**Product**
A standard-size, high-torque digital servo for model cars, aircraft and small robots.

**Why**
Builders of heavy models and robot arms need more torque in a bay they already have. They have their own mounting screws, rubber mounts and links, and expect to need nothing else.

**Performance**
- At 8.4 V: 32 kg cm (3.17 N m) stall torque, 600 degrees/s
- At 6 V: at least 2.2 N m stall torque and 450 degrees/s
- Working load 1.1 N m for strokes and holds of seconds, such as 4.5 kg hung 24 mm from the axis
- Hold 0.5 N m without a time limit
- Travel 180 degrees, commanded by 500 to 2,500 microsecond pulses
- Free play at the output no more than 0.6 degrees

**Must fit**
- Mount opening 42 x 21 mm; four mounting points on 48.5 x 10 mm, each with a 4.5 mm hole for the usual rubber mounts
- Output axis 10 mm from the middle of the body
- At most 32 mm below the mounting face, and 22 mm above it with any lever fitted
- Customers' own levers: 25-tooth spline, 5.9 mm across, M3 centre screw
- Receiver: three-way plug at 2.54 mm pitch, 6.0 to 8.4 V

**In the box**
- Means to connect both heavy linkages and thin wire links

**Mass and environment**
- At most 80 g with everything in the box
- Dry, dusty use with vibration, -10 to 45 C; no waterproof rating

**Business**
- 20,000 a year
- Factory cost no more than 18 US dollars
- We are a maker of small electromechanical drives, with machining, gear cutting, plastics, heat treatment and electronics assembly in house, and regular suppliers of castings, stampings, powder metal, extrusions, springs, magnets, motors and bearings.

**Design reasoning**

## What 32 kg cm means inside a 21 mm bay

The stall torque of 3.17 N m sets the strength. The working load is a third of it: 4.5 kg x 9.81 x 0.024 m = 1.06 N m. That load and the endless 0.5 N m hold set the heat. The opening sets the largest wheel.

A 17 mm motor in a 20.5 mm body leaves a 1.7 mm wall on each side. I specify one with 33,300 rpm and 16.4 mN m stall at 8.4 V. The output turns at 100 rpm for 600 degrees/s, so a reduction near 284:1 uses 28,400 rpm and leaves some speed in hand.

| Question | Choice | Alternative, and why it loses |
|---|---|---|
| Stages | Four | Three: with the last kept at 3.4:1, the others need 9.1:1 each. Nine teeth then drive 82, and 82 x 0.3 = 24.6 mm, wider than the bay |
| Axes | Train folded back over two fixed pins | All in a row: centres of 8.25 + 9.2 + 9.2 + 11 mm plus the end gears' radii make 48 mm, in a 42 mm opening |
| Motor | Brushed, coreless | Brushless: six power switches instead of four and a dearer motor, against the cost aim |
| Case | Nylon with an aluminium middle | All nylon insulates the motor. All aluminium doubles about 10 g of plastic to 20 g and needs costly milling |
| Output support | Two ball bearings | Plain bushes: 400 N x 0.15 x 3 mm = 0.18 N m lost at stall |

## Folding 284:1 back over two pins

The pairs are 9:46, 11:50, 10:36 and 10:34, which multiply to 284. The middle pin carries the first and third gears, which turn independently. The outer pin carries the second, a hat-shaped gear. Its hollow crown lets the deck's hood, which holds this pin, stand inside it above the motor pinion.

Modules grow from 0.3 to 0.5 mm with the load. The output wheel is 17.6 mm across in a cover 18.3 mm wide inside.

The last mesh carries 3.17 / 0.0085 = 373 N along the pitch circle, or 397 N across the flank. On a 4.2 mm face that is about 2,300 MPa of line contact at stall and 1,350 MPa at the working load. That calls for case-hardened steel, and stall must be brief. The first wheel sees little force and turns fast, so it is hard-anodised aluminium.

## Motor torque against output torque

- **8.4 V:** the controller holds the motor to 14 mN m. With 80% gear efficiency assumed, 14 x 284 x 0.8 = 3.18 N m.
- **Current:** 8.4 V / 3,487 rad/s gives 2.41 mN m per A, so stall takes 14 / 2.41 = 5.8 A. The plug is rated 6 A peak.
- **6 V:** speed is 33,300 x 6/8.4 / 284 = 84 rpm, or 502 degrees/s. Stall is 16.4 x 6/8.4 x 284 x 0.8 = 2.66 N m before losses in the lead.

## Holding the spline upright

The lower bearing is 6 x 10 x 3 mm, in the deck; the upper is 6 x 12 x 3 mm, in the cover. Their middles are 14.4 mm apart and the wheel's middle is 7.7 mm above the lower one. The upper therefore takes 397 x 7.7/14.4 = 212 N of its static 295 N, and the lower 185 N of 218 N.

The outer rings are pressed into nylon. The shaft slides in the inner rings with 0.15 mm of end float, so fitting the cover puts no press force through the balls.

The potentiometer sits under the output, with its flatted shaft a light push in the gear, because play there would make the servo hunt. It turns 220 degrees. A steel pin in the wheel meets ribs in the deck at 97 degrees each way, so a hand can't overrun it.

## Getting heat out past the nylon

The working load takes about 2 A. The winding is 1.23 ohms, so it makes 2² x 1.23 = 5 W. The case sheds an estimated 2 W without end. A hold at 0.5 N m takes 0.9 A and makes 1 W.

The motor stands in a round aluminium seat with 0.04 mm of play on diameter. The controller lowers the current in long holds, and cuts it to 1.2 A after a second of stall.

## Made pieces at 20,000 a year

| Piece | Material | Process | What the process asks |
|---|---|---|---|
| Cover, deck, base, horns | PA6-GF30 | Injection moulding | Draft and thin walls; bearing and pin seats formed by mould pins |
| Sleeve | Aluminium 6063-T6 | Extrusion, milled ends, anodised | One constant section |
| Output gear with spline | 16MnCr5 | Metal injection moulding; teeth hobbed, case-hardened, seats ground | Two cores that meet inside the wheel |
| Hat and third wheels, three pinions | 16MnCr5 | Turned, hobbed, case-hardened | Wheels with through holes, pinions with stubs |
| First wheel | Aluminium 7075-T6 | Turned, hobbed, hard-anodised | Teeth cut thin for the coat |
| Motor pinion, bushes | Brass C360 | Turned; pinion hobbed | Simple bar work |
| Clamp arm | Aluminium 6061-T6 | Milled, broached, anodised | Access from both faces and flanks |
| Board | FR4 | Etched and reflowed | Holes for the soldered wires |
| Grommet | NBR | Rubber moulding | Slot for the flat lead |
| Label | PET | Die cutting | Flat outline |

Motor, potentiometer, bearings, needle-roller pins, screws, lead and plug are bought. The compound gears run greased on hardened pins instead of ball bearings, which saves cost.

## Two ways to connect a linkage

The aluminium arm clamps the spline and has M3 holes at 20 and 24 mm for heavy links. Two nylon horns push on and have rows of 1.4 mm holes for wire.

## Lead, assembly and service

The three-core lead leaves low at the output end, through a grommet trapped between base and sleeve. Inside wires are 25 to 35 mm long, so they can be soldered with the board held outside the sleeve.

1. Press the bearings, bushes and pins into deck and cover.
2. Screw motor and potentiometer under the deck.
3. Fit the first gear, hat gear, output gear and, last, the third gear, whose wheel lies over its neighbours. Grease them.
4. Fit the cover and its two top screws.
5. Slide on the sleeve, thread the grommet on the lead, solder the board, then lay in both.
6. Close the base with four long screws up into the cover.

For service, the top and long screws come out and the cover lifts off the gears by hand.

## Check against the brief

| Target | Verdict |
|---|---|
| 3.17 N m at 8.4 V | 3.18 N m calculated, with almost no margin; to be tested. A winding above about 70 C draws less than the 5.8 A. If the gears give under 77%, even the plug's 6 A falls short and the ratio must rise |
| 600 degrees/s at 8.4 V | Met by calculation: motor allows 703, controller holds 600 |
| 2.2 N m, 450 degrees/s at 6 V | Calculated 2.66 N m before lead losses, and 502 degrees/s; to be tested |
| 1.1 N m working; 4.5 kg at 24 mm | Load is 1.06 N m; heating to be tested |
| 0.5 N m without end | 1 W against an estimated 2 W; to be tested |
| 180 degrees; pulse command | Travel met: 180 degrees, with stops at 194 degrees in all. The controller's reading of 500 to 2,500 microseconds isn't shown yet; to be set up and tested |
| Play 0.6 degrees | Meshes give 0.19; with bores and seats, estimated 0.49; to be tested |
| Opening 42 x 21 mm | Body 40.5 x 20.5; 41.8 over the grommet's collar. Its soft nose stands out 4 mm more, and the 0.2 mm left can't pass a folded lead. The lead end therefore goes in first, tilted 12 degrees: 40.5 / cos 12° = 41.4 mm; to be tried |
| Mounting points, output axis | Met: 4.5 mm holes on 48.5 x 10; axis at 10 mm |
| 32 mm below, 22 mm above | Met: 27.6 below; 18.8 above with a horn and its screw. A customer's lever and screw may rise 7.3 over the shaft's end |
| Spline, plug, supply | Met: 25 teeth, 5.9 mm, M3; three ways at 2.54 mm; 6.0 to 8.4 V |
| Heavy and wire links | Missed at stall, where a badly placed link overloads the bearings, as below; met at the working load with the clamp arm, at 154 of 295 N and 90 of 218 N. For light wire links two horns have 1.4 mm holes; the load they bear is still to be worked out |
| 80 g | 67 g estimated with everything in the box; to be weighed |
| Dust, vibration, -10 to 45 C | Lipped joints and a grommet, no seals; to be tested. The upper bearing is open, under a 0.15 mm gap round the shaft, so its stronger successor must be shielded |
| 18 dollars at 20,000 a year | Not costed; moulded case parts, extruded sleeve, brushed motor and plain gear pins serve it. Every piece has to be priced before release |

**Weak spots, the first and last of which must change before release**

The model doesn't have the stronger bearings yet.
- A link in the arm's inner hole, at 20 mm, pulls 158 N at stall, about 6.7 mm above the upper bearing's middle. Pulling the worst way, it adds 158 x 21.1/14.4 = 232 N. The total of 444 N exceeds the static 295 N. Pulling the other way, it brings the lower bearing to 185 + 158 x 6.7/14.4 = 259 N, above its 218 N. At the working load these are 154 and 90 N. A ball joint that stands above the arm adds to both. The horns' inner holes lie closer to the axis and suit light loads only. The upper bearing needs a static rating above 444 N and the lower one above 259 N, with a ball joint's height added, and room for both has to be found in cover and deck. In the deck it can only be downward, as a wider ring would cut away the ribs that stop the output; whether the potentiometer can sit lower is to be checked.
- The pinion bores keep about 0.02 to 0.03 mm of play, a large share of the free play. If that tests above 0.6 degrees, the bores must be finished closer to the pins.
- No brake: the output holds only while powered. If the plug comes out, a robot arm or the 4.5 kg load would drop freely and could trap a hand. The board must therefore short the motor when the supply fails, by a circuit that isn't in the model yet: the bridge's upper two switches open, and a capacitor charged through a diode keeps the lower two closed for at least 5 s. The working load would then sink at about 160 degrees/s, or 1.2 s from stop to stop: there the motor makes 1.9 V, which drives the braking 1.55 A through its 1.23 ohms. This slows the load and doesn't hold it, so a hand can still be trapped, and a load propped up until the capacitor is empty drops freely when let go. That danger stays open: it takes a holding brake here or a catch on the buyer's arm, and the buyer has yet to be asked. The braking is to be tested with the plug out and the winding hot, when it brakes less.

design.py (build123d, millimetres) builds the pieces and their assembly, and ends with product, the parts list, where each made piece names the folder of its shop programs. Its other words: bodies: what moves as one, the first standing still; joins: how the copies of a body hold; joints: a tree, each at 0 in the pose drawn; couples: gears, screws, belts and cables; cables: drawn only; order: each copy with the way it comes from, and how far; show: about six seconds of the product at work; beside: lies by the product; yearly: how many are made in a year; spec: the ratings, loads, sizes and flows of such a product; drives: what moves each axis; tools: tool points with their payload. Part 1 of 2:

FILE: design.py
"""Standard-size high-voltage digital servo with a coreless motor and metal gears, and its horns."""

from functools import cache
from math import acos, atan2, copysign, cos, degrees, hypot, pi, radians, sin, tan
from typing import NamedTuple

from build123d import *


# ---------------------------------------------------------------- case (heights are above the floor)
LENGTH, WIDTH, CORNER_R = 40.5, 20.5, 0.6
BASE_TOP, SLEEVE_TOP, SEAM, SHOULDER, PLATEAU = 5.5, 18.5, 25.2, 34.4, 36.5
DRAFT, EDGE, LEAD_IN = 0.7, 0.15, 0.3
CASE_SCREW_X, CASE_SCREW_Y, CASE_HOLE_D, CASE_POST_D = 18, 8, 2.2, 4.2
CASE_SCREWS = [(i * CASE_SCREW_X, j * CASE_SCREW_Y) for i in (-1, 1) for j in (-1, 1)]
TOP_SCREWS = [(3.1, j * 8.2) for j in (-1, 1)]
REBATE_RIM, REBATE_DEPTH, REBATE_R = 0.6, 0.9, 1.6
SPIGOT_H, SPIGOT_PLAY, LIP_PLAY, PILOT_PLAY, TRAY_WALL = 0.7, 0.1, 0.02, 0.01, 1.5


# ---------------------------------------------------------------- gear train, 284 : 1
class Gear(NamedTuple):
    module: float
    teeth: int
    shift: float
    backlash: float = 0
    pressure_angle: float = 20

    @property
    def tip_d(self):
        return self.module * (self.teeth + 2 + 2 * self.shift)

    @property
    def root_d(self):
        return self.module * (self.teeth - 2.5 + 2 * self.shift)


class Pinion(NamedTuple):
    """A pinion whose end is turned down to a stub, which is pressed into the toothed hole of its wheel."""
    gear: Gear
    length: float
    stub_d: float
    stub_length: float
    pilot_d: float
    bore_d: float


def centres(a, b):
    return a.module * (a.teeth + b.teeth) / 2 + a.module * (a.shift + b.shift)


# Backlash is wide in the fast meshes, where it hardly counts, and close in the last two. With the play of bores, bushes and bearing seats
# the output rocks 0.49 degrees. The moulds' core pins hold the axes within 0.02 of each other, which takes 0.015 of a mesh's backlash.
ROOT_ROUND, FLANK_KNEE = 0.45, 0.3  # the round of a root rises so many modules; a flank's two arcs meet at this share of its height
MOTOR_PINION, FIRST_WHEEL = Gear(0.3, 9, 0.4), Gear(0.3, 46, -0.4, 0.06)
FIRST_PINION, HAT_WHEEL = Pinion(Gear(0.3, 11, 0.45), 3.7, 3.6, 1.2, 3.1, 2.03), Gear(0.3, 50, -0.28, 0.04)
HAT_PINION, THIRD_WHEEL = Pinion(Gear(0.4, 10, 0.4), 4.8, 4.5, 2, 3.7, 2.02), Gear(0.4, 36, -0.4, 0.025)
THIRD_PINION, OUTPUT_WHEEL = Pinion(Gear(0.5, 10, 0.4), 7, 5.6, 2.3, 4.6, 2.02), Gear(0.5, 34, -0.4, 0.015)
FIRST_FACE, HAT_FACE, THIRD_FACE, OUTPUT_FACE, MOTOR_PINION_FACE = 1.1, 1.6, 2.2, 4.2, 2.6
HAT_CROWN_D, HAT_ROOM_D, HAT_WEB = 10, 8.4, 1.8
# Each gear stack has 0.2 of end play in all; with all of it taken up, wheels that overlap still stand 0.25 apart.
PRESS, THRUST_PLAY, END_PLAY, GEAR_GAP, RIM_GAP = 0.02, 0.05, 0.1, 0.5, 0.2

OUTPUT_X = 10
MIDDLE_X = OUTPUT_X - centres(THIRD_PINION.gear, OUTPUT_WHEEL)
OUTER_X = MIDDLE_X - centres(HAT_PINION.gear, THIRD_WHEEL)
MOTOR_X = MIDDLE_X - centres(MOTOR_PINION, FIRST_WHEEL)
OUTPUT, MIDDLE, OUTER, MOTOR = (OUTPUT_X, 0), (MIDDLE_X, 0), (OUTER_X, 0), (MOTOR_X, 0)

# The middle pin is pressed into the deck's bush; both pins run through the whole length of the cover's bushes, which slide on.
PIN_D, MIDDLE_PIN_L, OUTER_PIN_L, PIN_PRESS, BUSH_BORE = 2, 15.8, 9.8, 0.01, 2.005
BUSH_D, BUSH_L, BUSH_FLANGE_D, BUSH_FLANGE = 4.4, 2.1, 5.2, 0.3
BUSH_POCKET_D, BUSH_POCKET, BUSH_BOSS_D = BUSH_D - 2 * PRESS, BUSH_L + THRUST_PLAY, 7.2

DECK_FLOOR, DECK_PLATE = 22.5, 1.5
DECK_UNDERSIDE = DECK_FLOOR - DECK_PLATE
FIRST_PINION_Z = DECK_FLOOR + BUSH_FLANGE + THRUST_PLAY
FIRST_WHEEL_Z = FIRST_PINION_Z + FIRST_PINION.stub_length - FIRST_FACE
THIRD_PINION_Z = FIRST_PINION_Z + FIRST_PINION.length + THRUST_PLAY
THIRD_PINION_TOP = THIRD_PINION_Z + THIRD_PINION.length
THIRD_WHEEL_Z = THIRD_PINION_TOP - THIRD_PINION.stub_length
HAT_WHEEL_Z = FIRST_WHEEL_Z + FIRST_FACE + GEAR_GAP
HAT_HEIGHT = THIRD_WHEEL_Z - GEAR_GAP - HAT_WHEEL_Z
HAT_PINION_Z = HAT_WHEEL_Z + HAT_HEIGHT - HAT_PINION.stub_length
COVER_BUSH_Z = THIRD_PINION_TOP + END_PLAY + BUSH_FLANGE
PIN_TOP = COVER_BUSH_Z + BUSH_L
MIDDLE_PIN_Z, OUTER_PIN_Z = PIN_TOP - MIDDLE_PIN_L, PIN_TOP - OUTER_PIN_L

# ---------------------------------------------------------------- output
SPLINE_TEETH, SPLINE_D, SPLINE_ROOT_D = 25, 5.9, 5.3  # standard 25-tooth servo spline with 90 degree grooves, tapped M3
SPLINE_TOP, SPLINE_L, SPLINE_CHAMFER = 42.3, 4.8, 0.35
SHAFT_THREAD, SHAFT_THREAD_L, SHAFT_DRILL_L, SHAFT_SINK_D = 3, 6, 7.5, 3.5
OUTPUT_Z, HUB_D, HUB_FILLET, LOWER_CORE_D, UPPER_CORE_D, KEY_MOUTH_D = THIRD_PINION_Z, 6.8, 0.3, 1.9, 2.3, 3.8
# The wheel runs midway between its bearings: of the 400 N on its teeth at stall the lower takes 185 (static rating 218) and the upper 212 (295).
UPPER_BEARING, UPPER_BEARING_Z = (6, 12, 3), 33.9  # MR126: bore, outside, width
LOWER_BEARING = (6, 10, 3)  # MR106
LOWER_BEARING_Z = DECK_FLOOR - LOWER_BEARING[2]
# The outer rings are pressed into deck and cover. The shaft slides in the inner rings and has end float, so no press and no screw loads the balls.
SEAT_D, BEARING_FLOAT, RING_WALL, RING_RELIEF = 5.995, 0.15, 0.45, 0.15
KEY_FLATS, KEY_DEPTH, KEY_PRESS = 2, 3, 0.01  # a light push on the potentiometer's plastic shaft, for play here makes a servo hunt
TRAVEL, STOP_ANGLE = 90, 97
STOP_RADIUS, STOP_PIN_L, STOP_PIN_IN = 6.15, 6.8, 3
STOP_RIB, STOP_RIB_TO = 4, 7.8

# ---------------------------------------------------------------- gear cover
COVER_WALL, END_TOP, SHOULDER_FROM, SHOULDER_TO, SHOULDER_BLEND = 1.1, 32.3, -8, 18.7, 30
PLATEAU_FOOT, PLATEAU_W, PLATEAU_DRAFT, PLATEAU_EDGE = 31, 18.5, 2.5, 0.25
NOSE_FOOT_X, NOSE_TOP_X, PANEL_W, PANEL_L, PANEL_DEPTH = -19.9, -15, 16.6, 4.9, 0.3
FRAME_X, FRAME_L, FRAME_W, FRAME_TOP, FRAME_RIM = -7.6, 11.9, 17.5, 37.2, 0.65
LABEL_Z, LABEL_T, LABEL_R, LABEL_PLAY = 37, 0.15, 0.8, 0.1
BOSS_D, BOSS_TOP, CROWN_D, CROWN_TOP, SHAFT_HOLE_D = 13.6, 37.6, 11.8, 37.9, 6.2
BOSS_RIBS, BOSS_RIB_END, BOSS_RIB_W, BOSS_RIB_TOP = 6, 8.5, 0.8, 37.1
PAD_D, PAD_TOP = 4.5, 37
TOP_SEAT_Z, TOP_SEAT_D, TOP_POCKET_D = 35.4, 3.8, 4
TOP_BOSS_D, TOP_RIB, TOP_HOLE_D, BEARING_BOSS_D = TOP_POCKET_D + 2 * COVER_WALL, (4.2, 2.2), 1.85, 16.2
CASE_PILOT_D, CASE_PILOT_TOPS = 1.7, (31.9, 33.3)
# Standard servo mounting: four holes of 4.5 on 48.5 x 10
TAB_Z, TAB_T, TAB_SPAN, TAB_W, TAB_R = 27.6, 2.5, 54.6, 19.2, 2
MOUNT_X, MOUNT_Y, MOUNT_D, MOUNT_SLOT = 48.5, 10, 4.5, 2.4
TAB_RIB_SPAN, TAB_RIB_W, TAB_RIB_H = 50.8, 1.2, 1
END_STEP_L, END_STEP, END_NOTCH, END_NOTCH_H = 1, 0.12, 0.45, 0.3

# ---------------------------------------------------------------- gear deck, sleeve and base
LIP_W, LIP_H, HOOD_D, PINION_ROOM_D, PINION_ROOM_TOP = 0.8, 0.9, 6.4, 4, 25
OUTPUT_BOSS_D, SMALL_POST_D, SMALL_PILOT_D, TOP_POST_FOOT = 13, 3.4, 1.4, 20.6
SLEEVE_WALL, SEAT_WALL, SEAT_PLAY, SEAT_MOUTH, BAY_FROM, BAY_R = 1.15, 1.4, 0.04, 9, -3, 1.1
CHANNEL_D, CHANNEL_MOUTH, END_BAY_TO = 2.2, 1.4, -15.5
BASE_FLOOR, RELIEF_H, RELIEF_D, BASE_BEVEL = 1, 1.7, 4.4, 0.6
RELIEF_PAD_D, RELIEF_PAD_TOP = 6.2, 2.7

# ---------------------------------------------------------------- motor, potentiometer, board and lead
MOTOR_D, MOTOR_L, MOTOR_FACE, MOTOR_PILOT_D, MOTOR_PILOT_H = 17, 18, 20.3, 5, 0.8
MOTOR_SHAFT_D, MOTOR_SHAFT_FLAT, MOTOR_SHAFT_L, MOTOR_SCREW_Y = 1.5, 0.55, 4.4, 5.5
MOTOR_TAG_X, MOTOR_TAG_Y, MOTOR_TAG_L = 3, 5.7, 0.9
MOTOR_SCREW_SEAT, MOTOR_THREAD_L = MOTOR_FACE + 1.9, 2.4
MOTOR_SCREWS = [(MOTOR_X, j * MOTOR_SCREW_Y) for j in (-1, 1)]
POT_SIDE, POT_H, POT_PILOT_D, POT_PILOT_H, POT_SHAFT_D = 10, 4.2, 5, 1, 3
POT_FACE, POT_EAR_Y, POT_EAR_DROP, POT_EAR_T = LOWER_BEARING_Z - 1.4, 7, 2.8, 0.8
POT_TAG_X, POT_TAG_PITCH, POT_TAG_L = 4.2, 2.5, 2
POT_SCREWS = [(OUTPUT_X, j * POT_EAR_Y) for j in (-1, 1)]
BOARD_FROM, BOARD_TO, BOARD_W, BOARD_T, BOARD_NOTCH_X, BOARD_NOSE_W = 0, 17.4, 19, 0.8, 15.2, 10.4
MOTOR_PADS, MOTOR_PAD_HOLE = [(1.6, j * MOTOR_TAG_Y) for j in (-1, 1)], 1
POT_PADS, POT_PAD_HOLE = [(1.9, j * 1.8) for j in (-1, 0, 1)], 0.8
LEAD_PADS, LEAD_PAD_HOLE = [(13, j * 1.9) for j in (-1, 0, 1)], 0.9
LEAD_Z, CORE_D, MOTOR_WIRE_D, POT_WIRE_D = 4.25, 1.3, 1, 0.7
NOTCH_W, NECK_H, NECK_SQUEEZE = 6, 2.9, 0.2
COLLAR, INNER_COLLAR, GROMMET_NOSE = (9, 5.2, 1.3), (8.4, 4.4, 0.9), (6.4, 3.9, 4)  # width, height, length
PLUG_L, PLUG_W, PLUG_T, PLUG_PITCH, CONTACT_SIDE, CONTACT_L = 14, 7.9, 2.6, 2.54, 1.6, 11  # JR servo plug
PLUG_GRIP_L, PLUG_GRIP_W = 5, 8.2

# ---------------------------------------------------------------- screws: thread, length, head diameter and height
CASE_SCREW, TOP_SCREW = (2, 28, 3.6, 1.5), (1.7, 14, 3.6, 1.4)
POT_SCREW, MOTOR_SCREW = (1.7, 5, 3.2, 1.3), (1.6, 4, 3.2, 1.3)
ARM_SCREW, ARM_SCREW_KNURLS = (1.6, 8, 3, 1.6), 20
HORN_SCREW = (SHAFT_THREAD, 6, 5.6, 2.4)  # holds a horn or the arm on the spline

# ---------------------------------------------------------------- clamp arm and star horns
ARM_HUB_D, ARM_H, ARM_T, ARM_TIP_T, ARM_ROOT_W, ARM_TIP_W, ARM_BLEND_R = 12.6, 5.2, 2.8, 3.9, 7.2, 6.2, 7
ARM_HOLES, ARM_THREAD, ARM_PAD_W, ARM_EDGE = (20, 24), 3, 5.2, 0.25
ARM_RECESS_D, ARM_RECESS, HORN_HOLE_D = 7, 1, 3.2
ARM_SLIT, ARM_SLIT_END, ARM_RELIEF_D = 0.8, 8.2, 2.5
ARM_SCREW_X, ARM_SCREW_Z, ARM_SCREW_SEAT, ARM_SCREW_HOLE_D, ARM_HEAD_ROOM_D = 4.2, 1.4, 3.2, 1.8, 3.2
SOCKET_DEPTH, SOCKET_PILOT_D, SOCKET_TIP_D, SOCKET_LEAD_IN = 3.4, 5.4, 5.96, 0.5
ARM_FIT, HORN_FIT = 0.04, -0.02  # on the spline's diameter: the arm slides on and is clamped, a star horn is pushed on
HORN_H, HORN_T, HORN_HUB_D, HORN_LINK_D, HORN_ROOT_R = 6.1, 2.4, 8.8, 1.4, 0.5
HORN_RECESS_D, HORN_RECESS = 6.2, 1
HORN_RING_D, HORN_GROOVE_D = 8, 9.2  # the ring round the screw's head is thickened to 0.9, so that it fills
SIX_ARM_HOLES, FOUR_ARM_HOLES, HORN_TIP = (7.5, 10, 12.9), (7.2, 10.3, 13.4, 16.5), 2.8
SIX_ARM_WIDTHS, FOUR_ARM_WIDTHS = (8.8, 5), (9.8, 4.6)  # at the axis and at the tip

STANDING = (Align.CENTER, Align.CENTER, Align.MIN)
HANGING = (Align.CENTER, Align.CENTER, Align.MAX)


# ---------------------------------------------------------------- features that several pieces share
def level(z0, z1=None):
    """The plane at height z0, facing toward z1."""
    return Plane((0, 0, z0), x_dir=(1, 0, 0), z_dir=(0, 0, -1 if z1 is not None and z1 < z0 else 1))


def post(places, d, z0, z1, mode=Mode.ADD, draft=DRAFT):
    """Round bosses or holes, d across at z0 and narrowing toward z1."""
    end_d = d - 2 * abs(z1 - z0) * tan(radians(draft))
    cone(places, d, end_d, z0, z1, mode)


def cone(places, d0, d1, z0, z1, mode=Mode.ADD):
    with Locations(*[Pos(*place) * Location(level(z0, z1)) for place in places]):
        if d0 == d1:
            Cylinder(d0 / 2, abs(z1 - z0), align=STANDING, mode=mode)
        else:
            Cone(d0 / 2, d1 / 2, abs(z1 - z0), align=STANDING, mode=mode)


def bore(places, d, z0, z1, lead_in=0, draft=0):
    """Holes that open at z0, with a chamfer at the mouth."""
    post(places, d, z0, z1, Mode.SUBTRACT, draft)
    if lead_in:
        cone(places, d + 2 * lead_in, d - 2 * lead_in, z0, z0 + 2 * lead_in * (1 if z1 > z0 else -1), Mode.SUBTRACT)


def pad(length, width, radius, z0, z1, x=0, mode=Mode.ADD, draft=DRAFT):
    """A rounded rectangle at z0, narrowing toward z1."""
    with BuildSketch(level(z0, z1)) as outline, Locations((x, 0)):
        RectangleRounded(length, width, radius)
    extrude(outline.sketch, abs(z1 - z0), taper=draft, mode=mode)


def case_pad(inset, z0, z1, mode=Mode.ADD, draft=DRAFT):
    pad(LENGTH - 2 * inset, WIDTH - 2 * inset, CORNER_R, z0, z1, mode=mode, draft=draft)


def turned(*points, mode=Mode.ADD):
    """Revolves a profile of (diameter, z) about z."""
    with BuildSketch(Plane.XZ) as section:
        with BuildLine():
            Polyline(*[(d / 2, z) for d, z in points], close=True)
        make_face()
    revolve(section.sketch, Axis.Z, mode=mode)


def rim_at(part, z):
    """The outer edges of the flat faces at height z."""
    faces = part.faces().filter_by(Plane.XY).filter_by_position(Axis.Z, z - 0.001, z + 0.001)
    return [edge for face in faces for edge in face.outer_wire().edges()]


def sharp_corners(wire):
    edges = wire.order_edges()
    kinks = [a @ 1 for a, b in zip(edges, [*edges[1:], edges[0]]) if (a % 1).get_angle(b % 0) > 20]
    return [vertex for vertex in wire.vertices() if any((Vector(vertex) - kink).length < 0.001 for kink in kinks)]


def polar(radius, angle):
    return radius * cos(angle), radius * sin(angle)


def half_tooth(gear, radius):
    """Half the angle that an involute tooth takes up at a radius."""
    pressure, pitch_r = radians(gear.pressure_angle), gear.module * gear.teeth / 2
    thickness = gear.module * (pi / 2 + 2 * gear.shift * tan(pressure)) - gear.backlash
    here = acos(min(1, pitch_r * cos(pressure) / radius))
    return thickness / (2 * pitch_r) + (tan(pressure) - pressure) - (tan(here) - here)


def toothed(gear, tip_d=None, root_d=None):
    """The outline of a spur gear with a tooth on +x and round roots, or its part between a tip and a root circle."""
    tip, root, pitch = (tip_d or gear.tip_d) / 2, (root_d or gear.root_d) / 2, 2 * pi / gear.teeth
    foot = root if root_d else root + ROOT_ROUND * gear.module
    knee = foot + FLANK_KNEE * (tip - foot)

    def flank(radius, side, k):
        return polar(radius, k * pitch + side * half_tooth(gear, radius))

    with BuildSketch() as outline:
        edges = []
        for k in range(gear.teeth):
            for side in (-1, 1):
                for low, high in ((foot, knee), (knee, tip)):
                    edges.append(Edge.make_three_point_arc(*[flank(radius, side, k) for radius in (low, (low + high) / 2, high)]))
            edges.append(Edge.make_three_point_arc(flank(tip, -1, k), flank(tip, 0, k), flank(tip, 1, k)))
            edges.append(Edge.make_three_point_arc(flank(foot, 1, k), polar(root, (k + 0.5) * pitch), flank(foot, -1, k + 1)))
        make_face(edges)
    return outline.sketch


def stub_hole(pinion):
    """The broached hole of a wheel, tight on the tips of its pinion's stub and half as tight on the flanks."""
    return toothed(pinion.gear._replace(backlash=PRESS / 2), pinion.stub_d - PRESS, pinion.pilot_d)


def spline_grooves(fit=0):
    """The spline's grooves, one of them on +x."""
    with BuildSketch() as grooves, PolarLocations((SPLINE_ROOT_D + fit) / 2, SPLINE_TEETH):
        Polygon((0, 0), (0.4, -0.4), (0.4, 0.4), align=None)
    return grooves.sketch


def spline_socket(fit):
    with BuildSketch() as socket:
        Circle(SOCKET_TIP_D / 2)
        add(spline_grooves(fit), mode=Mode.SUBTRACT)
        Circle(SOCKET_PILOT_D / 2)
    return socket.sketch


def cut_socket(fit):
    """The socket for the spline, from z = 0, with a chamfer that finds the shaft."""
    extrude(spline_socket(fit), SOCKET_DEPTH, mode=Mode.SUBTRACT)
    bore([(0, 0)], SOCKET_PILOT_D, 0, SOCKET_DEPTH, SOCKET_LEAD_IN)


def motor_shaft_section(less=0):
    with BuildSketch() as section:
        Circle((MOTOR_SHAFT_D - less) / 2)
        split(bisect_by=Plane.YZ.offset(MOTOR_SHAFT_FLAT), keep=Keep.BOTTOM)
    return section.sketch


def spigot(z0, z1):
    """The lip by which deck and base stand in the sleeve's rebates."""
    with BuildPart() as lip:
        case_pad(REBATE_RIM + SPIGOT_PLAY, z0, z1, draft=4)
        case_pad(TRAY_WALL, z0, z1, Mode.SUBTRACT, draft=0)
        post(CASE_SCREWS, CASE_POST_D + 0.6, z0, z1, Mode.SUBTRACT, draft=0)
    return lip.part


# ---------------------------------------------------------------- case
def cover_form(inset=0):
    """The cover's body and plateau, or the room that lies inset inside them."""
    nose_drop = inset * hypot(1, (PLATEAU - END_TOP) / (NOSE_TOP_X - NOSE_FOOT_X))
    with BuildPart() as plateau:
        with BuildSketch(level(PLATEAU_FOOT - inset)), Locations((OUTPUT_X - LENGTH / 2, 0)):
            SlotCenterToCenter(LENGTH, PLATEAU_W - 2 * inset)
        extrude(amount=PLATEAU - PLATEAU_FOOT, taper=PLATEAU_DRAFT)
        split(bisect_by=nose_plane(nose_drop), keep=Keep.BOTTOM)
        split(bisect_by=Plane.YZ.offset(NOSE_FOOT_X + inset), keep=Keep.TOP)
        if not inset:
            fillet(plateau.edges().filter_by(lambda edge: edge.center().Z > END_TOP + 1 and edge.bounding_box().min.Z > END_TOP - 0.1), PLATEAU_EDGE)
    with BuildPart() as form:
        case_pad(inset, SEAM, TAB_Z, draft=0)
        case_pad(inset, TAB_Z, SHOULDER - inset)
        for x_top, x_end in ((SHOULDER_FROM, -LENGTH / 2), (SHOULDER_TO, LENGTH / 2)):
            up = Vector(SHOULDER - END_TOP, 0, x_end - x_top) * (1 if x_end > 0 else -1)
            split(bisect_by=Plane((x_top, 0, SHOULDER), z_dir=up).offset(-inset), keep=Keep.BOTTOM)
        fillet(form.edges().filter_by(Axis.Y).group_by(Axis.Z)[-1].sort_by(Axis.X)[0], SHOULDER_BLEND - inset)
        if not inset:
            fillet([edge for face in form.faces().filter_by(lambda face: face.normal_at().Z > 0.5) for edge in face.edges()
                    if abs(edge.center().Y) > WIDTH / 2 - CORNER_R or abs(edge.center().X) > SHOULDER_TO + 1], EDGE)
        add(plateau.part)
    return form.part


def nose_plane(drop=0):
    middle = ((NOSE_FOOT_X + NOSE_TOP_X) / 2, 0, (END_TOP + PLATEAU) / 2 - drop)
    return Plane(middle, x_dir=(0, -1, 0), z_dir=(END_TOP - PLATEAU, 0, NOSE_TOP_X - NOSE_FOOT_X))


@cache
def make_gear_cover():
    bearing_top, tab_top = UPPER_BEARING_Z + UPPER_BEARING[2], TAB_Z + TAB_T
    with BuildPart() as room:
        add(cover_form(COVER_WALL))
        post(CASE_SCREWS, CASE_POST_D, PLATEAU, SEAM, Mode.SUBTRACT)
        post(TOP_SCREWS, TOP_BOSS_D, PLATEAU, COVER_BUSH_Z, Mode.SUBTRACT)
        with BuildSketch(level(PLATEAU, SEAM)), Locations(*[(x, y + copysign(0.7, y)) for x, y in TOP_SCREWS]):
            Rectangle(*TOP_RIB)  # a grooved rib beside each top screw carries its pull down to the deck
        extrude(amount=PLATEAU - SEAM, taper=0.5, mode=Mode.SUBTRACT)
        post([MIDDLE, OUTER], BUSH_BOSS_D, PLATEAU, COVER_BUSH_Z, Mode.SUBTRACT)
        post([OUTPUT], BEARING_BOSS_D, PLATEAU, COVER_BUSH_Z, Mode.SUBTRACT)
        post([((x + OUTPUT_X) / 2, y) for x, y in TOP_SCREWS], TOP_BOSS_D, PLATEAU, COVER_BUSH_Z, Mode.SUBTRACT)
        pad(OUTPUT_X - OUTER_X, COVER_WALL, 0.3, PLATEAU, COVER_BUSH_Z + 0.3, (OUTPUT_X + OUTER_X) / 2, Mode.SUBTRACT)
    with BuildPart() as tabs:
        with BuildSketch(level(TAB_Z)) as outline:  # the tabs run out of the side walls and narrow toward their ends
            root_x, root_y = LENGTH / 2 - CORNER_R, WIDTH / 2 - 0.02
            end = [(root_x, -root_y), (TAB_SPAN / 2, -TAB_W / 2), (TAB_SPAN / 2, TAB_W / 2), (root_x, root_y)]
            Polygon(*end, *[(-x, -y) for x, y in end], align=None)
            fillet(outline.vertices().filter_by(lambda corner: abs(corner.X) > LENGTH / 2), TAB_R)
        extrude(amount=TAB_T, taper=1)
        fillet(rim_at(tabs, tab_top), PLATEAU_EDGE)
        with BuildSketch(level(TAB_Z)):
            with GridLocations(MOUNT_X, MOUNT_Y, 2, 2):
                Circle(MOUNT_D / 2)
            with GridLocations(MOUNT_X + MOUNT_D, MOUNT_Y, 2, 2):
                Rectangle(MOUNT_D, MOUNT_SLOT)
        extrude(amount=TAB_T, mode=Mode.SUBTRACT)
        pad(TAB_RIB_SPAN, TAB_RIB_W, 0.45, tab_top, tab_top + TAB_RIB_H, draft=5)
        fillet(rim_at(tabs, tab_top + TAB_RIB_H), PLATEAU_EDGE)
    with BuildPart() as end_steps:  # under each tab the end stands back a little, and is notched at the seam
        with Locations((0, 0, SEAM)), GridLocations(LENGTH, 0, 2, 1):
            Box(2 * END_STEP_L, WIDTH + 1, TAB_Z - SEAM, align=STANDING)
        case_pad(END_STEP, SEAM + END_NOTCH_H, TAB_Z, Mode.SUBTRACT, draft=0)
        case_pad(END_NOTCH, SEAM, TAB_Z, Mode.SUBTRACT, draft=0)
    with BuildPart() as cover:
        add(cover_form())
        chamfer(rim_at(cover, SEAM), EDGE)
        add(end_steps.part, mode=Mode.SUBTRACT)
        add(tabs.part)
        # sunk panel on the nose
        with BuildSketch(nose_plane(-PANEL_DEPTH)):
            RectangleRounded(PANEL_W, PANEL_L, 0.5)
        extrude(amount=2 * PANEL_DEPTH, dir=(0, 0, -1), mode=Mode.SUBTRACT)
        # label frame and the pad over the middle pin
        pad(FRAME_L, FRAME_W, 0.5, PLATEAU, FRAME_TOP, FRAME_X, draft=5)
        post([MIDDLE], PAD_D, PLATEAU, PAD_TOP, draft=10)
        pad(FRAME_L - 2 * FRAME_RIM, FRAME_W - 2 * FRAME_RIM, 0.5, FRAME_TOP, LABEL_Z, FRAME_X, Mode.SUBTRACT)
        # stepped bearing boss with its ribs
        post([OUTPUT], BOSS_D, PLATEAU, BOSS_TOP, draft=3)
        post([OUTPUT], CROWN_D, BOSS_TOP, CROWN_TOP, draft=20)
        with BuildSketch(level(PLATEAU)), Locations(OUTPUT), PolarLocations(BOSS_RIB_END - 1.5, BOSS_RIBS):
            RectangleRounded(3, BOSS_RIB_W, 0.3)
        extrude(amount=BOSS_RIB_TOP - PLATEAU, taper=5)
        # seats of the top screws
        post(TOP_SCREWS, TOP_SEAT_D, SHOULDER, TOP_SEAT_Z)
        bore(TOP_SCREWS, TOP_POCKET_D, TOP_SEAT_Z, FRAME_TOP, draft=-DRAFT)
        add(room.part, mode=Mode.SUBTRACT)
        bore(TOP_SCREWS, TOP_HOLE_D, TOP_SEAT_Z, SEAM, draft=-0.5)
        for pair, top in zip((CASE_SCREWS[:2], CASE_SCREWS[2:]), CASE_PILOT_TOPS):
            bore(pair, CASE_PILOT_D, SEAM, top, LEAD_IN, draft=0.5)
        bore([MIDDLE, OUTER], BUSH_POCKET_D, COVER_BUSH_Z, COVER_BUSH_Z + BUSH_POCKET, EDGE)
        bore([OUTPUT], UPPER_BEARING[1] - PRESS, COVER_BUSH_Z, bearing_top, LEAD_IN)
        bore([OUTPUT], UPPER_BEARING[1] - 3 * RING_WALL, bearing_top, bearing_top + RING_RELIEF)
        bore([OUTPUT], SHAFT_HOLE_D, bearing_top, CROWN_TOP)
    return cover.part


@cache
def make_gear_deck():
    rib_top, hood_top, first_wheel_room = OUTPUT_Z - 0.3, HAT_PINION_Z - END_PLAY, FIRST_WHEEL.tip_d + 2 * RIM_GAP
    with BuildPart() as lip:
        case_pad(COVER_WALL + LIP_PLAY, SEAM, SEAM + LIP_H, draft=4)
        case_pad(COVER_WALL + LIP_PLAY + LIP_W, SEAM, SEAM + LIP_H, Mode.SUBTRACT, draft=0)
        post(CASE_SCREWS + TOP_SCREWS, CASE_POST_D + 0.4, SEAM, SEAM + LIP_H, Mode.SUBTRACT, draft=0)
    with BuildPart() as hood:  # carries the outer pin over the motor pinion
        post([OUTER], HOOD_D, DECK_FLOOR, hood_top)
        bore([MIDDLE], first_wheel_room, DECK_FLOOR, hood_top, draft=-DRAFT)
    with BuildPart() as stop:  # a rib on each side stops the output's pin; it is tied into the side wall
        for reach, thickness, top in ((STOP_RIB_TO, STOP_RIB, rib_top), (WIDTH / 2 - 1, STOP_RIB + 1, SEAM - EDGE)):
            with BuildSketch(level(DECK_FLOOR)), Locations(Location(OUTPUT, STOP_ANGLE)), Locations((0, PIN_D / 2)):
                Rectangle(reach, thickness, align=Align.MIN)
            extrude(amount=top - DECK_FLOOR, taper=0.5)
        bore([MIDDLE], first_wheel_room, DECK_FLOOR, rib_top, draft=-DRAFT)
        bore([OUTPUT], LOWER_BEARING[1] + 2 * LEAD_IN, DECK_FLOOR, rib_top, draft=-DRAFT)
    with BuildPart() as deck:
        case_pad(0, SEAM, SLEEVE_TOP, draft=0.5)
        chamfer(rim_at(deck, SEAM), EDGE)
        # gear side
        case_pad(COVER_WALL + LIP_PLAY + LIP_W, SEAM, DECK_FLOOR, Mode.SUBTRACT)
        post(CASE_SCREWS, CASE_POST_D, DECK_FLOOR, SEAM)
        post(TOP_SCREWS, SMALL_POST_D, DECK_FLOOR, SEAM)
        add(lip.part)
        add(hood.part)
        add([stop.part, stop.part.mirror(Plane.XZ)])
        # motor side
        case_pad(TRAY_WALL, SLEEVE_TOP, DECK_UNDERSIDE, Mode.SUBTRACT)
        add(spigot(SLEEVE_TOP, SLEEVE_TOP - SPIGOT_H))
        post(CASE_SCREWS, CASE_POST_D, DECK_UNDERSIDE, SLEEVE_TOP)
        post(TOP_SCREWS, SMALL_POST_D, DECK_UNDERSIDE, TOP_POST_FOOT)
        post([OUTPUT], OUTPUT_BOSS_D, DECK_UNDERSIDE, POT_FACE)
        post(POT_SCREWS, SMALL_POST_D + 0.4, DECK_UNDERSIDE, POT_FACE - POT_EAR_DROP)
        post(MOTOR_SCREWS, SMALL_POST_D + 0.6, DECK_UNDERSIDE, MOTOR_FACE)
        post([MOTOR], MOTOR_PILOT_D + 2.6, DECK_UNDERSIDE, MOTOR_FACE)
        post([MIDDLE], BUSH_BOSS_D, DECK_UNDERSIDE, MOTOR_FACE)
        # holes
        bore(CASE_SCREWS, CASE_HOLE_D, SEAM, SLEEVE_TOP, draft=-0.5)
        bore(TOP_SCREWS, SMALL_PILOT_D, SEAM, TOP_POST_FOOT, 0.2, draft=0.5)
        bore(POT_SCREWS, SMALL_PILOT_D, POT_FACE - POT_EAR_DROP, DECK_UNDERSIDE, 0.2, draft=0.5)
        bore(MOTOR_SCREWS, MOTOR_SCREW[2] + 0.4, DECK_FLOOR, MOTOR_SCREW_SEAT, draft=DRAFT)
        bore(MOTOR_SCREWS, MOTOR_SCREW[0] + 0.2, DECK_FLOOR, MOTOR_FACE)
        bore([MOTOR], MOTOR_PILOT_D + PILOT_PLAY, MOTOR_FACE, MOTOR_FACE + MOTOR_PILOT_H + 0.1, 0.2)
        bore([MOTOR], PINION_ROOM_D, DECK_UNDERSIDE, PINION_ROOM_TOP, draft=DRAFT)
        bore([OUTER], PIN_D - PRESS, hood_top, OUTER_PIN_Z, EDGE)
        bore([MIDDLE], BUSH_POCKET_D, DECK_FLOOR, MOTOR_FACE, EDGE)
        bore([OUTPUT], LOWER_BEARING[1] - PRESS, DECK_FLOOR, LOWER_BEARING_Z, 0.2)
        bore([OUTPUT], LOWER_BEARING[1] - 3 * RING_WALL, LOWER_BEARING_Z, LOWER_BEARING_Z - RING_RELIEF)
        bore([OUTPUT], POT_PILOT_D + PILOT_PLAY, POT_FACE, LOWER_BEARING_Z, 0.2)
    return deck.part


def sleeve_section(seat_d):
    """The extruded section: a motor seat between two bays. Two case screws run in channels, and two through the small bay."""
    with BuildSketch() as bays:
        RectangleRounded(LENGTH - 2 * SLEEVE_WALL, WIDTH - 2 * SLEEVE_WALL, BAY_R)
        with Locations(MOTOR):
            Circle(MOTOR_D / 2 + SEAT_WALL, mode=Mode.SUBTRACT)
        with Locations(((END_BAY_TO + BAY_FROM) / 2, 0)):
            Rectangle(BAY_FROM - END_BAY_TO, WIDTH, mode=Mode.SUBTRACT)
        with Locations(*CASE_SCREWS[2:]):
            Circle(CHANNEL_D / 2 + SLEEVE_WALL, mode=Mode.SUBTRACT)
        with Locations(*CASE_SCREWS[2:]):
            Circle(CHANNEL_D / 2)
        for (x, y), way in zip(CASE_SCREWS[2:], (135, -135)):
            with Locations(Location((x, y), way)):
                Rectangle(CHANNEL_D + SLEEVE_WALL, CHANNEL_MOUTH, align=(Align.MIN, Align.CENTER))
        with Locations(MOTOR):
            Circle(seat_d / 2)
            Rectangle(MOTOR_X + LENGTH / 2 - SLEEVE_WALL, SEAT_MOUTH, align=(Align.MAX, Align.CENTER))
    with BuildSketch() as section:
        RectangleRounded(LENGTH, WIDTH, CORNER_R)
        add(bays.sketch, mode=Mode.SUBTRACT)
        fillet([corner for wire in section.face().inner_wires() for corner in sharp_corners(wire)], 0.4)
    return section.sketch


@cache
def make_sleeve():
    height = SLEEVE_TOP - BASE_TOP
    with BuildPart() as sleeve:
        extrude(sleeve_section(MOTOR_D + SEAT_PLAY), height)
        for face, floor in ((0, REBATE_DEPTH), (height, height - REBATE_DEPTH)):
            pad(LENGTH - 2 * REBATE_RIM, WIDTH - 2 * REBATE_RIM, REBATE_R, face, floor, mode=Mode.SUBTRACT, draft=0)
    return sleeve.part


@cache
def make_base():
    with BuildPart() as base:
        case_pad(0, BASE_TOP, RELIEF_H, draft=0.5)
        with BuildSketch(level(RELIEF_H, 0)):
            add(base.faces().sort_by(Axis.Z)[0].moved(Pos(0, 0, -RELIEF_H)))
        extrude(amount=RELIEF_H, taper=degrees(atan2(BASE_BEVEL, RELIEF_H)))
        case_pad(TRAY_WALL, BASE_TOP, BASE_FLOOR, Mode.SUBTRACT)
        with BuildPart(mode=Mode.ADD):  # corner posts
            post(CASE_SCREWS, RELIEF_PAD_D, BASE_FLOOR, RELIEF_PAD_TOP)
            case_pad(TRAY_WALL - 0.4, BASE_FLOOR, BASE_TOP, Mode.INTERSECT, draft=0)
        post(CASE_SCREWS, CASE_POST_D, RELIEF_PAD_TOP, BASE_TOP)
        # corner reliefs for the screw heads
        with BuildSketch(), GridLocations(2 * CASE_SCREW_X + RELIEF_D, 2 * CASE_SCREW_Y + RELIEF_D, 2, 2):
            RectangleRounded(2 * RELIEF_D, 2 * RELIEF_D, RELIEF_D / 2)
        extrude(amount=RELIEF_H, mode=Mode.SUBTRACT)
        bore(CASE_SCREWS, CASE_HOLE_D, RELIEF_H, BASE_TOP, draft=-0.5)
        # the spigot is left out where the board lies and where the lead leaves
        add(spigot(BASE_TOP, BASE_TOP + SPIGOT_H))
        with Locations(((BOARD_FROM + CASE_SCREW_X) / 2, 0, BASE_TOP)):
            Box(CASE_SCREW_X - BOARD_FROM + 0.2, WIDTH, SPIGOT_H, align=STANDING, mode=Mode.SUBTRACT)
        with Locations((LENGTH / 2, 0, LEAD_Z - NECK_H / 2 + NECK_SQUEEZE)):
            Box(4, NOTCH_W, BASE_TOP, align=STANDING, mode=Mode.SUBTRACT)
    return base.part


@cache
def make_grommet():
    """Along x from the case's end face, about the lead's middle."""
    with BuildPart() as grommet:
        for (width, height, length), start, draft in (
            (INNER_COLLAR, -TRAY_WALL - INNER_COLLAR[2], 0),
            ((NOTCH_W, NECK_H, TRAY_WALL), -TRAY_WALL, 0),
            (COLLAR, 0, 0),
            (GROMMET_NOSE, COLLAR[2], 7),
        ):
            with BuildSketch(Plane.YZ.offset(start)):
                RectangleRounded(width, height, 0.8)
            extrude(amount=length, taper=draft)
        with BuildSketch(Plane.YZ):
            SlotOverall(3 * CORE_D + 0.1, CORE_D + 0.05)
        extrude(amount=LENGTH, both=True, mode=Mode.SUBTRACT)
    return grommet.part


LABEL_L, LABEL_W = FRAME_L - 2 * (FRAME_RIM + LABEL_PLAY), FRAME_W - 2 * (FRAME_RIM + LABEL_PLAY)


@cache
def make_label():
    with BuildPart() as label:
        pad(LABEL_L, LABEL_W, LABEL_R, 0, LABEL_T, draft=0)
    return label.part


# ---------------------------------------------------------------- gears
def pinion_part(pinion):
    """The stub is at z = 0."""
    with BuildPart() as part:
        extrude(toothed(pinion.gear), pinion.length)
        turned((0, 0), (pinion.stub_d - 2 * EDGE, 0), (pinion.stub_d, EDGE), (pinion.stub_d, pinion.stub_length),
               (pinion.gear.tip_d + 1, pinion.stub_length), (pinion.gear.tip_d + 1, pinion.length), (0, pinion.length), mode=Mode.INTERSECT)
        bore([(0, 0)], pinion.bore_d, 0, pinion.length)
    return part.part


def wheel_part(gear, face, pinion):
    with BuildPart() as wheel:
        extrude(toothed(gear), face)
        extrude(stub_hole(pinion), face, mode=Mode.SUBTRACT)
    return wheel.part


@cache
def make_motor_pinion():
    with BuildPart() as pinion:
        extrude(toothed(MOTOR_PINION), MOTOR_PINION_FACE)
        extrude(motor_shaft_section(PRESS), MOTOR_PINION_FACE, mode=Mode.SUBTRACT)
    return pinion.part


@cache
def make_first_wheel():
    return wheel_part(FIRST_WHEEL, FIRST_FACE, FIRST_PINION)


@cache
def make_first_pinion():
    return pinion_part(FIRST_PINION)


@cache
def make_hat_wheel():
    with BuildPart() as hat:
        extrude(toothed(HAT_WHEEL), HAT_FACE)
        post([(0, 0)], HAT_CROWN_D, HAT_FACE, HAT_HEIGHT, draft=0)
        chamfer(rim_at(hat, HAT_HEIGHT), LEAD_IN)
        bore([(0, 0)], HAT_ROOM_D, 0, HAT_HEIGHT - HAT_WEB, LEAD_IN)
        extrude(stub_hole(HAT_PINION), HAT_HEIGHT, mode=Mode.SUBTRACT)
    return hat.part


@cache
def make_hat_pinion():
    return pinion_part(HAT_PINION)


@cache
def make_third_wheel():
    return wheel_part(THIRD_WHEEL, THIRD_FACE, THIRD_PINION)


@cache
def make_third_pinion():
    return pinion_part(THIRD_PINION)


# Heights on the output gear, from the wheel's underside
SHAFT_FOOT, LOWER_SHOULDER = LOWER_BEARING_Z - OUTPUT_Z, DECK_FLOOR - OUTPUT_Z
SEAT_FROM, SEAT_TO = UPPER_BEARING_Z - BEARING_FLOAT - OUTPUT_Z, UPPER_BEARING_Z + UPPER_BEARING[2] - OUTPUT_Z
OUTPUT_L = SPLINE_TOP - OUTPUT_Z
STOP_PIN = (STOP_RADIUS, 0)


def output_body(wheel, stock=0):
    """The output gear as moulded round the sketch of its wheel, with stock on both bearing seats."""
    seat_d = SEAT_D + 2 * stock
    with BuildPart() as body:
        extrude(wheel, OUTPUT_FACE)
        post([(0, 0)], HUB_D, 0, LOWER_SHOULDER, draft=0.5)
        post([(0, 0)], HUB_D, OUTPUT_FACE, SEAT_FROM, draft=0.5)
        fillet(body.edges().filter_by(GeomType.CIRCLE).filter_by(lambda edge: abs(edge.radius - HUB_D / 2) < 0.001), HUB_FILLET)
        turned((0, SHAFT_FOOT), (SEAT_D - 2 * LEAD_IN, SHAFT_FOOT), (seat_d, SHAFT_FOOT + LEAD_IN), (seat_d, SEAT_TO), (SPLINE_D, SEAT_TO + 0.2),
               (SPLINE_D, OUTPUT_L - SPLINE_CHAMFER), (SPLINE_D - 2 * SPLINE_CHAMFER, OUTPUT_L), (0, OUTPUT_L))
        extrude(Pos(0, 0, OUTPUT_L) * spline_grooves(), -SPLINE_L, mode=Mode.SUBTRACT)
        # two cores meet inside the wheel; the lower one widens to the socket for the potentiometer's flats
        bore([(0, 0)], UPPER_CORE_D, OUTPUT_L, OUTPUT_FACE / 2, draft=0.5)
        bore([(0, 0)], LOWER_CORE_D, SHAFT_FOOT, OUTPUT_FACE / 2, draft=0.5)
        cone([(0, 0)], KEY_MOUTH_D, 0, SHAFT_FOOT, SHAFT_FOOT + KEY_MOUTH_D / 2, Mode.SUBTRACT)
        with Locations((0, 0, SHAFT_FOOT)):
            Box(POT_SHAFT_D - KEY_PRESS, KEY_FLATS - KEY_PRESS, KEY_DEPTH, align=STANDING, mode=Mode.SUBTRACT)
    return body.part


@cache
def make_output_gear():
    with BuildPart() as gear:
        add(output_body(toothed(OUTPUT_WHEEL)))
        bore([(0, 0)], SHAFT_THREAD, OUTPUT_L, OUTPUT_L - SHAFT_THREAD_L, (SHAFT_SINK_D - SHAFT_THREAD) / 2)
        bore([(0, 0)], SHAFT_THREAD - 0.5, OUTPUT_L, OUTPUT_L - SHAFT_DRILL_L)
        # hole for the stop pin
        bore([STOP_PIN], PIN_D - PIN_PRESS, 0, STOP_PIN_IN)
        cone([STOP_PIN], PIN_D - PIN_PRESS, 0, STOP_PIN_IN, STOP_PIN_IN + 0.3 * PIN_D, Mode.SUBTRACT)
    return gear.part


def bush_part(bore_d):
    """The flange's shoulder is at z = 0. The seat is knurled, to bite into its moulded pocket."""
    with BuildPart() as bush:
        turned((bore_d, -BUSH_L), (BUSH_D - 0.4, -BUSH_L), (BUSH_D, 0.2 - BUSH_L), (BUSH_D, 0),
               (BUSH_FLANGE_D, 0), (BUSH_FLANGE_D, BUSH_FLANGE), (bore_d, BUSH_FLANGE))
        bore([(0, 0)], bore_d, BUSH_FLANGE, 0, EDGE)
    return bush.part


@cache
def make_bush():
    return bush_part(BUSH_BORE)


@cache
def make_deck_bush():
    return bush_part(PIN_D - PIN_PRESS)


# ---------------------------------------------------------------- board
BOARD_OUTLINE = [(BOARD_FROM, -BOARD_W / 2), (BOARD_NOTCH_X, -BOARD_W / 2), (BOARD_NOTCH_X, -BOARD_NOSE_W / 2 - 1),
                 (BOARD_NOTCH_X + 1, -BOARD_NOSE_W / 2), (BOARD_TO, -BOARD_NOSE_W / 2)]
BOARD_OUTLINE += [(x, -y) for x, y in reversed(BOARD_OUTLINE)]


@cache
def make_board():
    with BuildPart() as board:
        with BuildSketch():
            Polygon(*BOARD_OUTLINE, align=None)
        extrude(amount=BOARD_T)
        bore(MOTOR_PADS, MOTOR_PAD_HOLE, 0, BOARD_T)
        bore(POT_PADS, POT_PAD_HOLE, 0, BOARD_T)
        bore(LEAD_PADS, LEAD_PAD_HOLE, 0, BOARD_T)
    return board.part


# ---------------------------------------------------------------- clamp arm and star horns
def arm_outline():
    with BuildSketch() as outline:
        Polygon((0, -ARM_ROOT_W / 2), (ARM_HOLES[-1], -ARM_TIP_W / 2), (ARM_HOLES[-1], ARM_TIP_W / 2), (0, ARM_ROOT_W / 2), align=None)
        Circle(ARM_HUB_D / 2)
        fillet(outline.vertices().filter_by_position(Axis.X, 1, ARM_HUB_D / 2 - 0.5), ARM_BLEND_R)
        with Locations((ARM_HOLES[-1], 0)):
            Circle(ARM_TIP_W / 2)
    return outline.sketch


@cache
def make_clamp_arm():
    tip_holes = [(x, 0) for x in ARM_HOLES]
    with BuildPart() as arm:
        extrude(Pos(0, 0, ARM_H - ARM_T) * arm_outline(), ARM_T)
        chamfer(rim_at(arm, ARM_H), ARM_EDGE)
        post([(0, 0)], ARM_HUB_D, 0, ARM_H - ARM_T, draft=0)
        with BuildSketch(level(ARM_H - ARM_TIP_T)), Locations((sum(ARM_HOLES) / 2, 0)):
            SlotCenterToCenter(ARM_HOLES[1] - ARM_HOLES[0], ARM_PAD_W)
        extrude(amount=ARM_TIP_T - ARM_T)
        cut_socket(ARM_FIT)
        bore([(0, 0)], ARM_RECESS_D, ARM_H, ARM_H - ARM_RECESS, ARM_EDGE)
        bore([(0, 0)], HORN_HOLE_D, ARM_H - ARM_RECESS, 0, ARM_EDGE)
        bore(tip_holes, ARM_THREAD, ARM_H, 0, 0.2)
        bore([(ARM_SLIT_END, 0)], ARM_RELIEF_D, ARM_H, 0, 0.2)
        with Locations((ARM_SLIT_END, 0, 0)):
            Box(2 * ARM_HUB_D, ARM_SLIT, ARM_H, align=(Align.MAX, Align.CENTER, Align.MIN), mode=Mode.SUBTRACT)
        # a clamp screw on each side of the spline, put in from opposite flanks
        for side in (1, -1):
            with Locations(Plane((side * ARM_SCREW_X, 0, ARM_SCREW_Z), z_dir=(0, -side, 0))):
                Cylinder(ARM_SCREW[0] / 2, ARM_HUB_D, align=HANGING, mode=Mode.SUBTRACT)
                Cylinder(ARM_SCREW_HOLE_D / 2, ARM_HUB_D, align=STANDING, mode=Mode.SUBTRACT)
                with Locations((0, 0, ARM_SCREW_SEAT)):
                    Cylinder(ARM_HEAD_ROOM_D / 2, ARM_HUB_D, align=STANDING, mode=Mode.SUBTRACT)
    return arm.part

def star_horn(arms, holes, root_w, tip_w):
    tip_x = holes[-1] + HORN_TIP - tip_w / 2
    with BuildPart() as horn:
        with BuildSketch(level(HORN_H - HORN_T)) as star:
            with PolarLocations(0, arms):
                Polygon((0, -root_w / 2), (tip_x, -tip_w / 2), (tip_x, tip_w / 2), (0, root_w / 2), align=None)
            fillet(star.vertices().filter_by(lambda v: hypot(v.X, v.Y) < tip_x - 1), HORN_ROOT_R)
            with PolarLocations(tip_x, arms):
                Circle(tip_w / 2)
            for radius in holes:
                with PolarLocations(radius, arms):
                    Circle(HORN_LINK_D / 2, mode=Mode.SUBTRACT)
        extrude(amount=HORN_T)
        post([(0, 0)], HORN_HUB_D, HORN_H - HORN_T, 0)
        bore([(0, 0)], HORN_GROOVE_D, HORN_H, HORN_H - HORN_RECESS, draft=3)
        post([(0, 0)], HORN_RING_D, HORN_H - HORN_RECESS, HORN_H, draft=3)
        bore([(0, 0)], HORN_RECESS_D, HORN_H, HORN_H - HORN_RECESS, draft=3)
        bore([(0, 0)], HORN_HOLE_D, HORN_H, 0)
        cut_socket(HORN_FIT)
    return horn.part


@cache
def make_six_arm_horn():
    return star_horn(6, SIX_ARM_HOLES, *SIX_ARM_WIDTHS)


@cache
def make_four_arm_horn():
    return star_horn(4, FOUR_ARM_HOLES, *FOUR_ARM_WIDTHS)


# ---------------------------------------------------------------- bought parts
@cache
def make_motor_can():
    """Steel can with the fixed magnet inside the winding's gap; the face is at z = 0."""
    with BuildPart() as can:
        post([(0, 0)], MOTOR_D, 0, -MOTOR_L, draft=0)
        chamfer(can.edges().filter_by(GeomType.CIRCLE), 0.4)
        post([(0, 0)], MOTOR_PILOT_D, 0, MOTOR_PILOT_H, draft=0)
        turned((0, -16.4), (15, -16.4), (15, -2.6), (12.6, -2.6), (12.6, -14.2), (0, -14.2), mode=Mode.SUBTRACT)
        bore([(0, 0)], MOTOR_SHAFT_D + 0.04, MOTOR_PILOT_H, 0.6 - MOTOR_L)
        bore([(0, y) for _, y in MOTOR_SCREWS], MOTOR_SCREW[0], 0, -MOTOR_THREAD_L)
        with Locations(*[(MOTOR_TAG_X, y, -MOTOR_L) for _, y in MOTOR_PADS]):
            Box(0.3, 1.5, MOTOR_TAG_L, align=HANGING)
    return can.part


@cache
def make_motor_rotor():
    """Shaft with a flat, commutator disc and the hollow winding."""
    with BuildPart() as rotor:
        turned((0, -17.3), (MOTOR_SHAFT_D, -17.3), (MOTOR_SHAFT_D, -16.3), (5, -16.3), (5, -15.4), (14.5, -15.4), (14.5, -3),
               (13.1, -3), (13.1, -14.5), (MOTOR_SHAFT_D, -14.5), (MOTOR_SHAFT_D, 1.4), (0, 1.4))
        extrude(motor_shaft_section(), MOTOR_SHAFT_L)
    return rotor.part


@cache
def make_potentiometer_body():
    """The mounting face is at z = 0."""
    ears = [(0, y) for _, y in POT_SCREWS]
    with BuildPart() as body:
        pad(POT_SIDE, POT_SIDE, 1, 0, -POT_H, draft=0)
        post([(0, 0)], POT_PILOT_D, 0, POT_PILOT_H, draft=0)
        with BuildSketch(level(-POT_EAR_DROP)):
            SlotCenterToCenter(2 * POT_EAR_Y, POT_SCREW[2], rotation=90)
        extrude(amount=-POT_EAR_T)
        bore(ears, POT_SCREW[0] + 0.2, 0, -POT_H)
        bore([(0, 0)], 8.4, -1.4, -3.2)
        bore([(0, 0)], POT_SHAFT_D + 0.04, POT_PILOT_H, -1.4)
        with Locations((POT_TAG_X, 0, -POT_H)), GridLocations(0, POT_TAG_PITCH, 1, 3):
            Box(0.3, 1, POT_TAG_L, align=HANGING)
    return body.part


@cache
def make_potentiometer_shaft():
    flats_from = LOWER_BEARING_Z - 0.3 - POT_FACE
    with BuildPart() as shaft:
        turned((0, -3.1), (8, -3.1), (8, -1.5), (POT_SHAFT_D, -1.5), (POT_SHAFT_D, flats_from + KEY_DEPTH - LEAD_IN),
               (POT_SHAFT_D - 2 * LEAD_IN, flats_from + KEY_DEPTH), (0, flats_from + KEY_DEPTH))
        with Locations((0, 0, flats_from)), GridLocations(0, KEY_FLATS + POT_SHAFT_D, 1, 2):
            Box(POT_SHAFT_D, POT_SHAFT_D, KEY_DEPTH, align=STANDING, mode=Mode.SUBTRACT)
    return shaft.part


@cache
def inner_ring(size):
    inside, _, width = size
    with BuildPart() as ring:
        post([(0, 0)], inside + 2 * RING_WALL, 0, width, draft=0)
        bore([(0, 0)], inside, 0, width)
    return ring.part


@cache
def outer_ring(size):
    """With the balls and their cage."""
    inside, outside, width = size
    race_d, lip_d = outside - 2 * RING_WALL, inside + 2 * RING_WALL + 0.06
    with BuildPart() as ring:
        turned((race_d, 0), (outside - 0.2, 0), (outside, 0.1), (outside, width - 0.1), (outside - 0.2, width), (race_d, width),
               (race_d, width - RING_RELIEF), (lip_d, width - RING_RELIEF), (lip_d, RING_RELIEF), (race_d, RING_RELIEF))
    return ring.part


@cache
def dowel(length):
    with BuildPart() as pin:
        post([(0, 0)], PIN_D, 0, length, draft=0)
        chamfer(pin.edges().filter_by(GeomType.CIRCLE), 0.2)
    return pin.part


@cache
def pan_screw(size):
    d, length, head_d, head_h = size
    with BuildPart() as screw:
        post([(0, 0)], head_d, 0, head_h, draft=0)
        fillet(rim_at(screw, head_h), 0.55 * head_h)
        turned((0, 0), (d, 0), (d, 0.2 - length), (d - 0.4, -length), (0, -length))
        with BuildPart(mode=Mode.SUBTRACT):
            with PolarLocations(0, 2, 0, 180):
                Box(head_d, 0.14 * head_d, 3 * head_h)
            cone([(0, 0)], 0.2 * head_d, 0.66 * head_d, 0.2 * head_h, head_h, Mode.INTERSECT)
    return screw.part


@cache
def make_arm_screw():
    d, length, head_d, head_h = ARM_SCREW
    with BuildPart() as screw:
        turned((0, -length), (d - 0.4, -length), (d, 0.2 - length), (d, 0), (head_d, 0), (head_d, head_h - EDGE), (head_d - 2 * EDGE, head_h), (0, head_h))
        with BuildSketch(level(head_h)):
            RegularPolygon(0.75, 6, major_radius=False)
        extrude(amount=-0.9, mode=Mode.SUBTRACT)
        with PolarLocations(head_d / 2, ARM_SCREW_KNURLS):
            Box(0.14, 0.14, head_h, rotation=(0, 0, 45), align=STANDING, mode=Mode.SUBTRACT)
    return screw.part


@cache
def make_plug_housing():
    """The wires enter at x = 0; each contact shows in a window in front of its latch."""
    with BuildPart() as housing:
        Box(PLUG_L, PLUG_W, PLUG_T, align=(Align.MIN, Align.CENTER, Align.MIN))
        fillet(housing.edges().filter_by(Axis.Z).group_by(Axis.X)[-1], 0.5)
        with Locations(*[Pos(PLUG_L / 2, j * PLUG_W / 2, 0) * Rot(45, 0, 0) for j in (-1, 1)]):  # the two bevels that key it
            Box(PLUG_L, 0.8, 0.8, mode=Mode.SUBTRACT)
        Box(PLUG_GRIP_L, PLUG_GRIP_W, PLUG_T, align=(Align.MIN, Align.CENTER, Align.MIN))
        with Locations((10.1, 0, PLUG_T)):  # groove in front of the windows
            Box(0.4, 2 * PLUG_PITCH + CONTACT_SIDE + 0.05, 0.5, mode=Mode.SUBTRACT)
        with GridLocations(0, PLUG_PITCH, 1, 3):
            with Locations((0, 0, PLUG_T / 2)):
                Box(PLUG_L - 1, CONTACT_SIDE + 0.05, CONTACT_SIDE + 0.05, align=(Align.MIN, Align.CENTER, Align.CENTER), mode=Mode.SUBTRACT)
                Box(2 * PLUG_L, 0.9, 0.9, mode=Mode.SUBTRACT)
            with Locations((8.8, 0, PLUG_T)):
                Box(2.4, CONTACT_SIDE + 0.05, 1.2, mode=Mode.SUBTRACT)
            with Locations((6.7, 0.7, PLUG_T), (6.7, -0.7, PLUG_T)):
                Box(3, 0.2, 1.2, mode=Mode.SUBTRACT)
    return housing.part


@cache
def make_plug_contact():
    with BuildPart() as contact:
        Box(CONTACT_L, CONTACT_SIDE, CONTACT_SIDE, align=(Align.MIN, Align.CENTER, Align.CENTER))
        with Locations((CONTACT_L, 0, 0)):
            Box(CONTACT_L, 0.7, 0.7, mode=Mode.SUBTRACT)
    return contact.part


# ---------------------------------------------------------------- places
def meshed(turn, gear, toward, mate):
    """The turn at which mate, lying in the direction toward, offers a gap to the teeth of gear."""
    return toward + 180 - (turn - toward) * gear.teeth / mate.teeth + 180 / mate.teeth


def lying(screw, x, y, turn):
    d, length, head_d, _ = screw
    tilt = atan2(head_d - d, 2 * (length - 0.2))
    return Pos(x, y, head_d / 2 * cos(tilt)) * Rot(0, 0, turn) * Rot(0, 90 - degrees(tilt), 0)


THIRD_TURN = meshed(0, OUTPUT_WHEEL, 180, THIRD_PINION.gear)
HAT_TURN = meshed(THIRD_TURN, THIRD_WHEEL, 180, HAT_PINION.gear)
FIRST_TURN = meshed(HAT_TURN, HAT_WHEEL, 0, FIRST_PINION.gear)
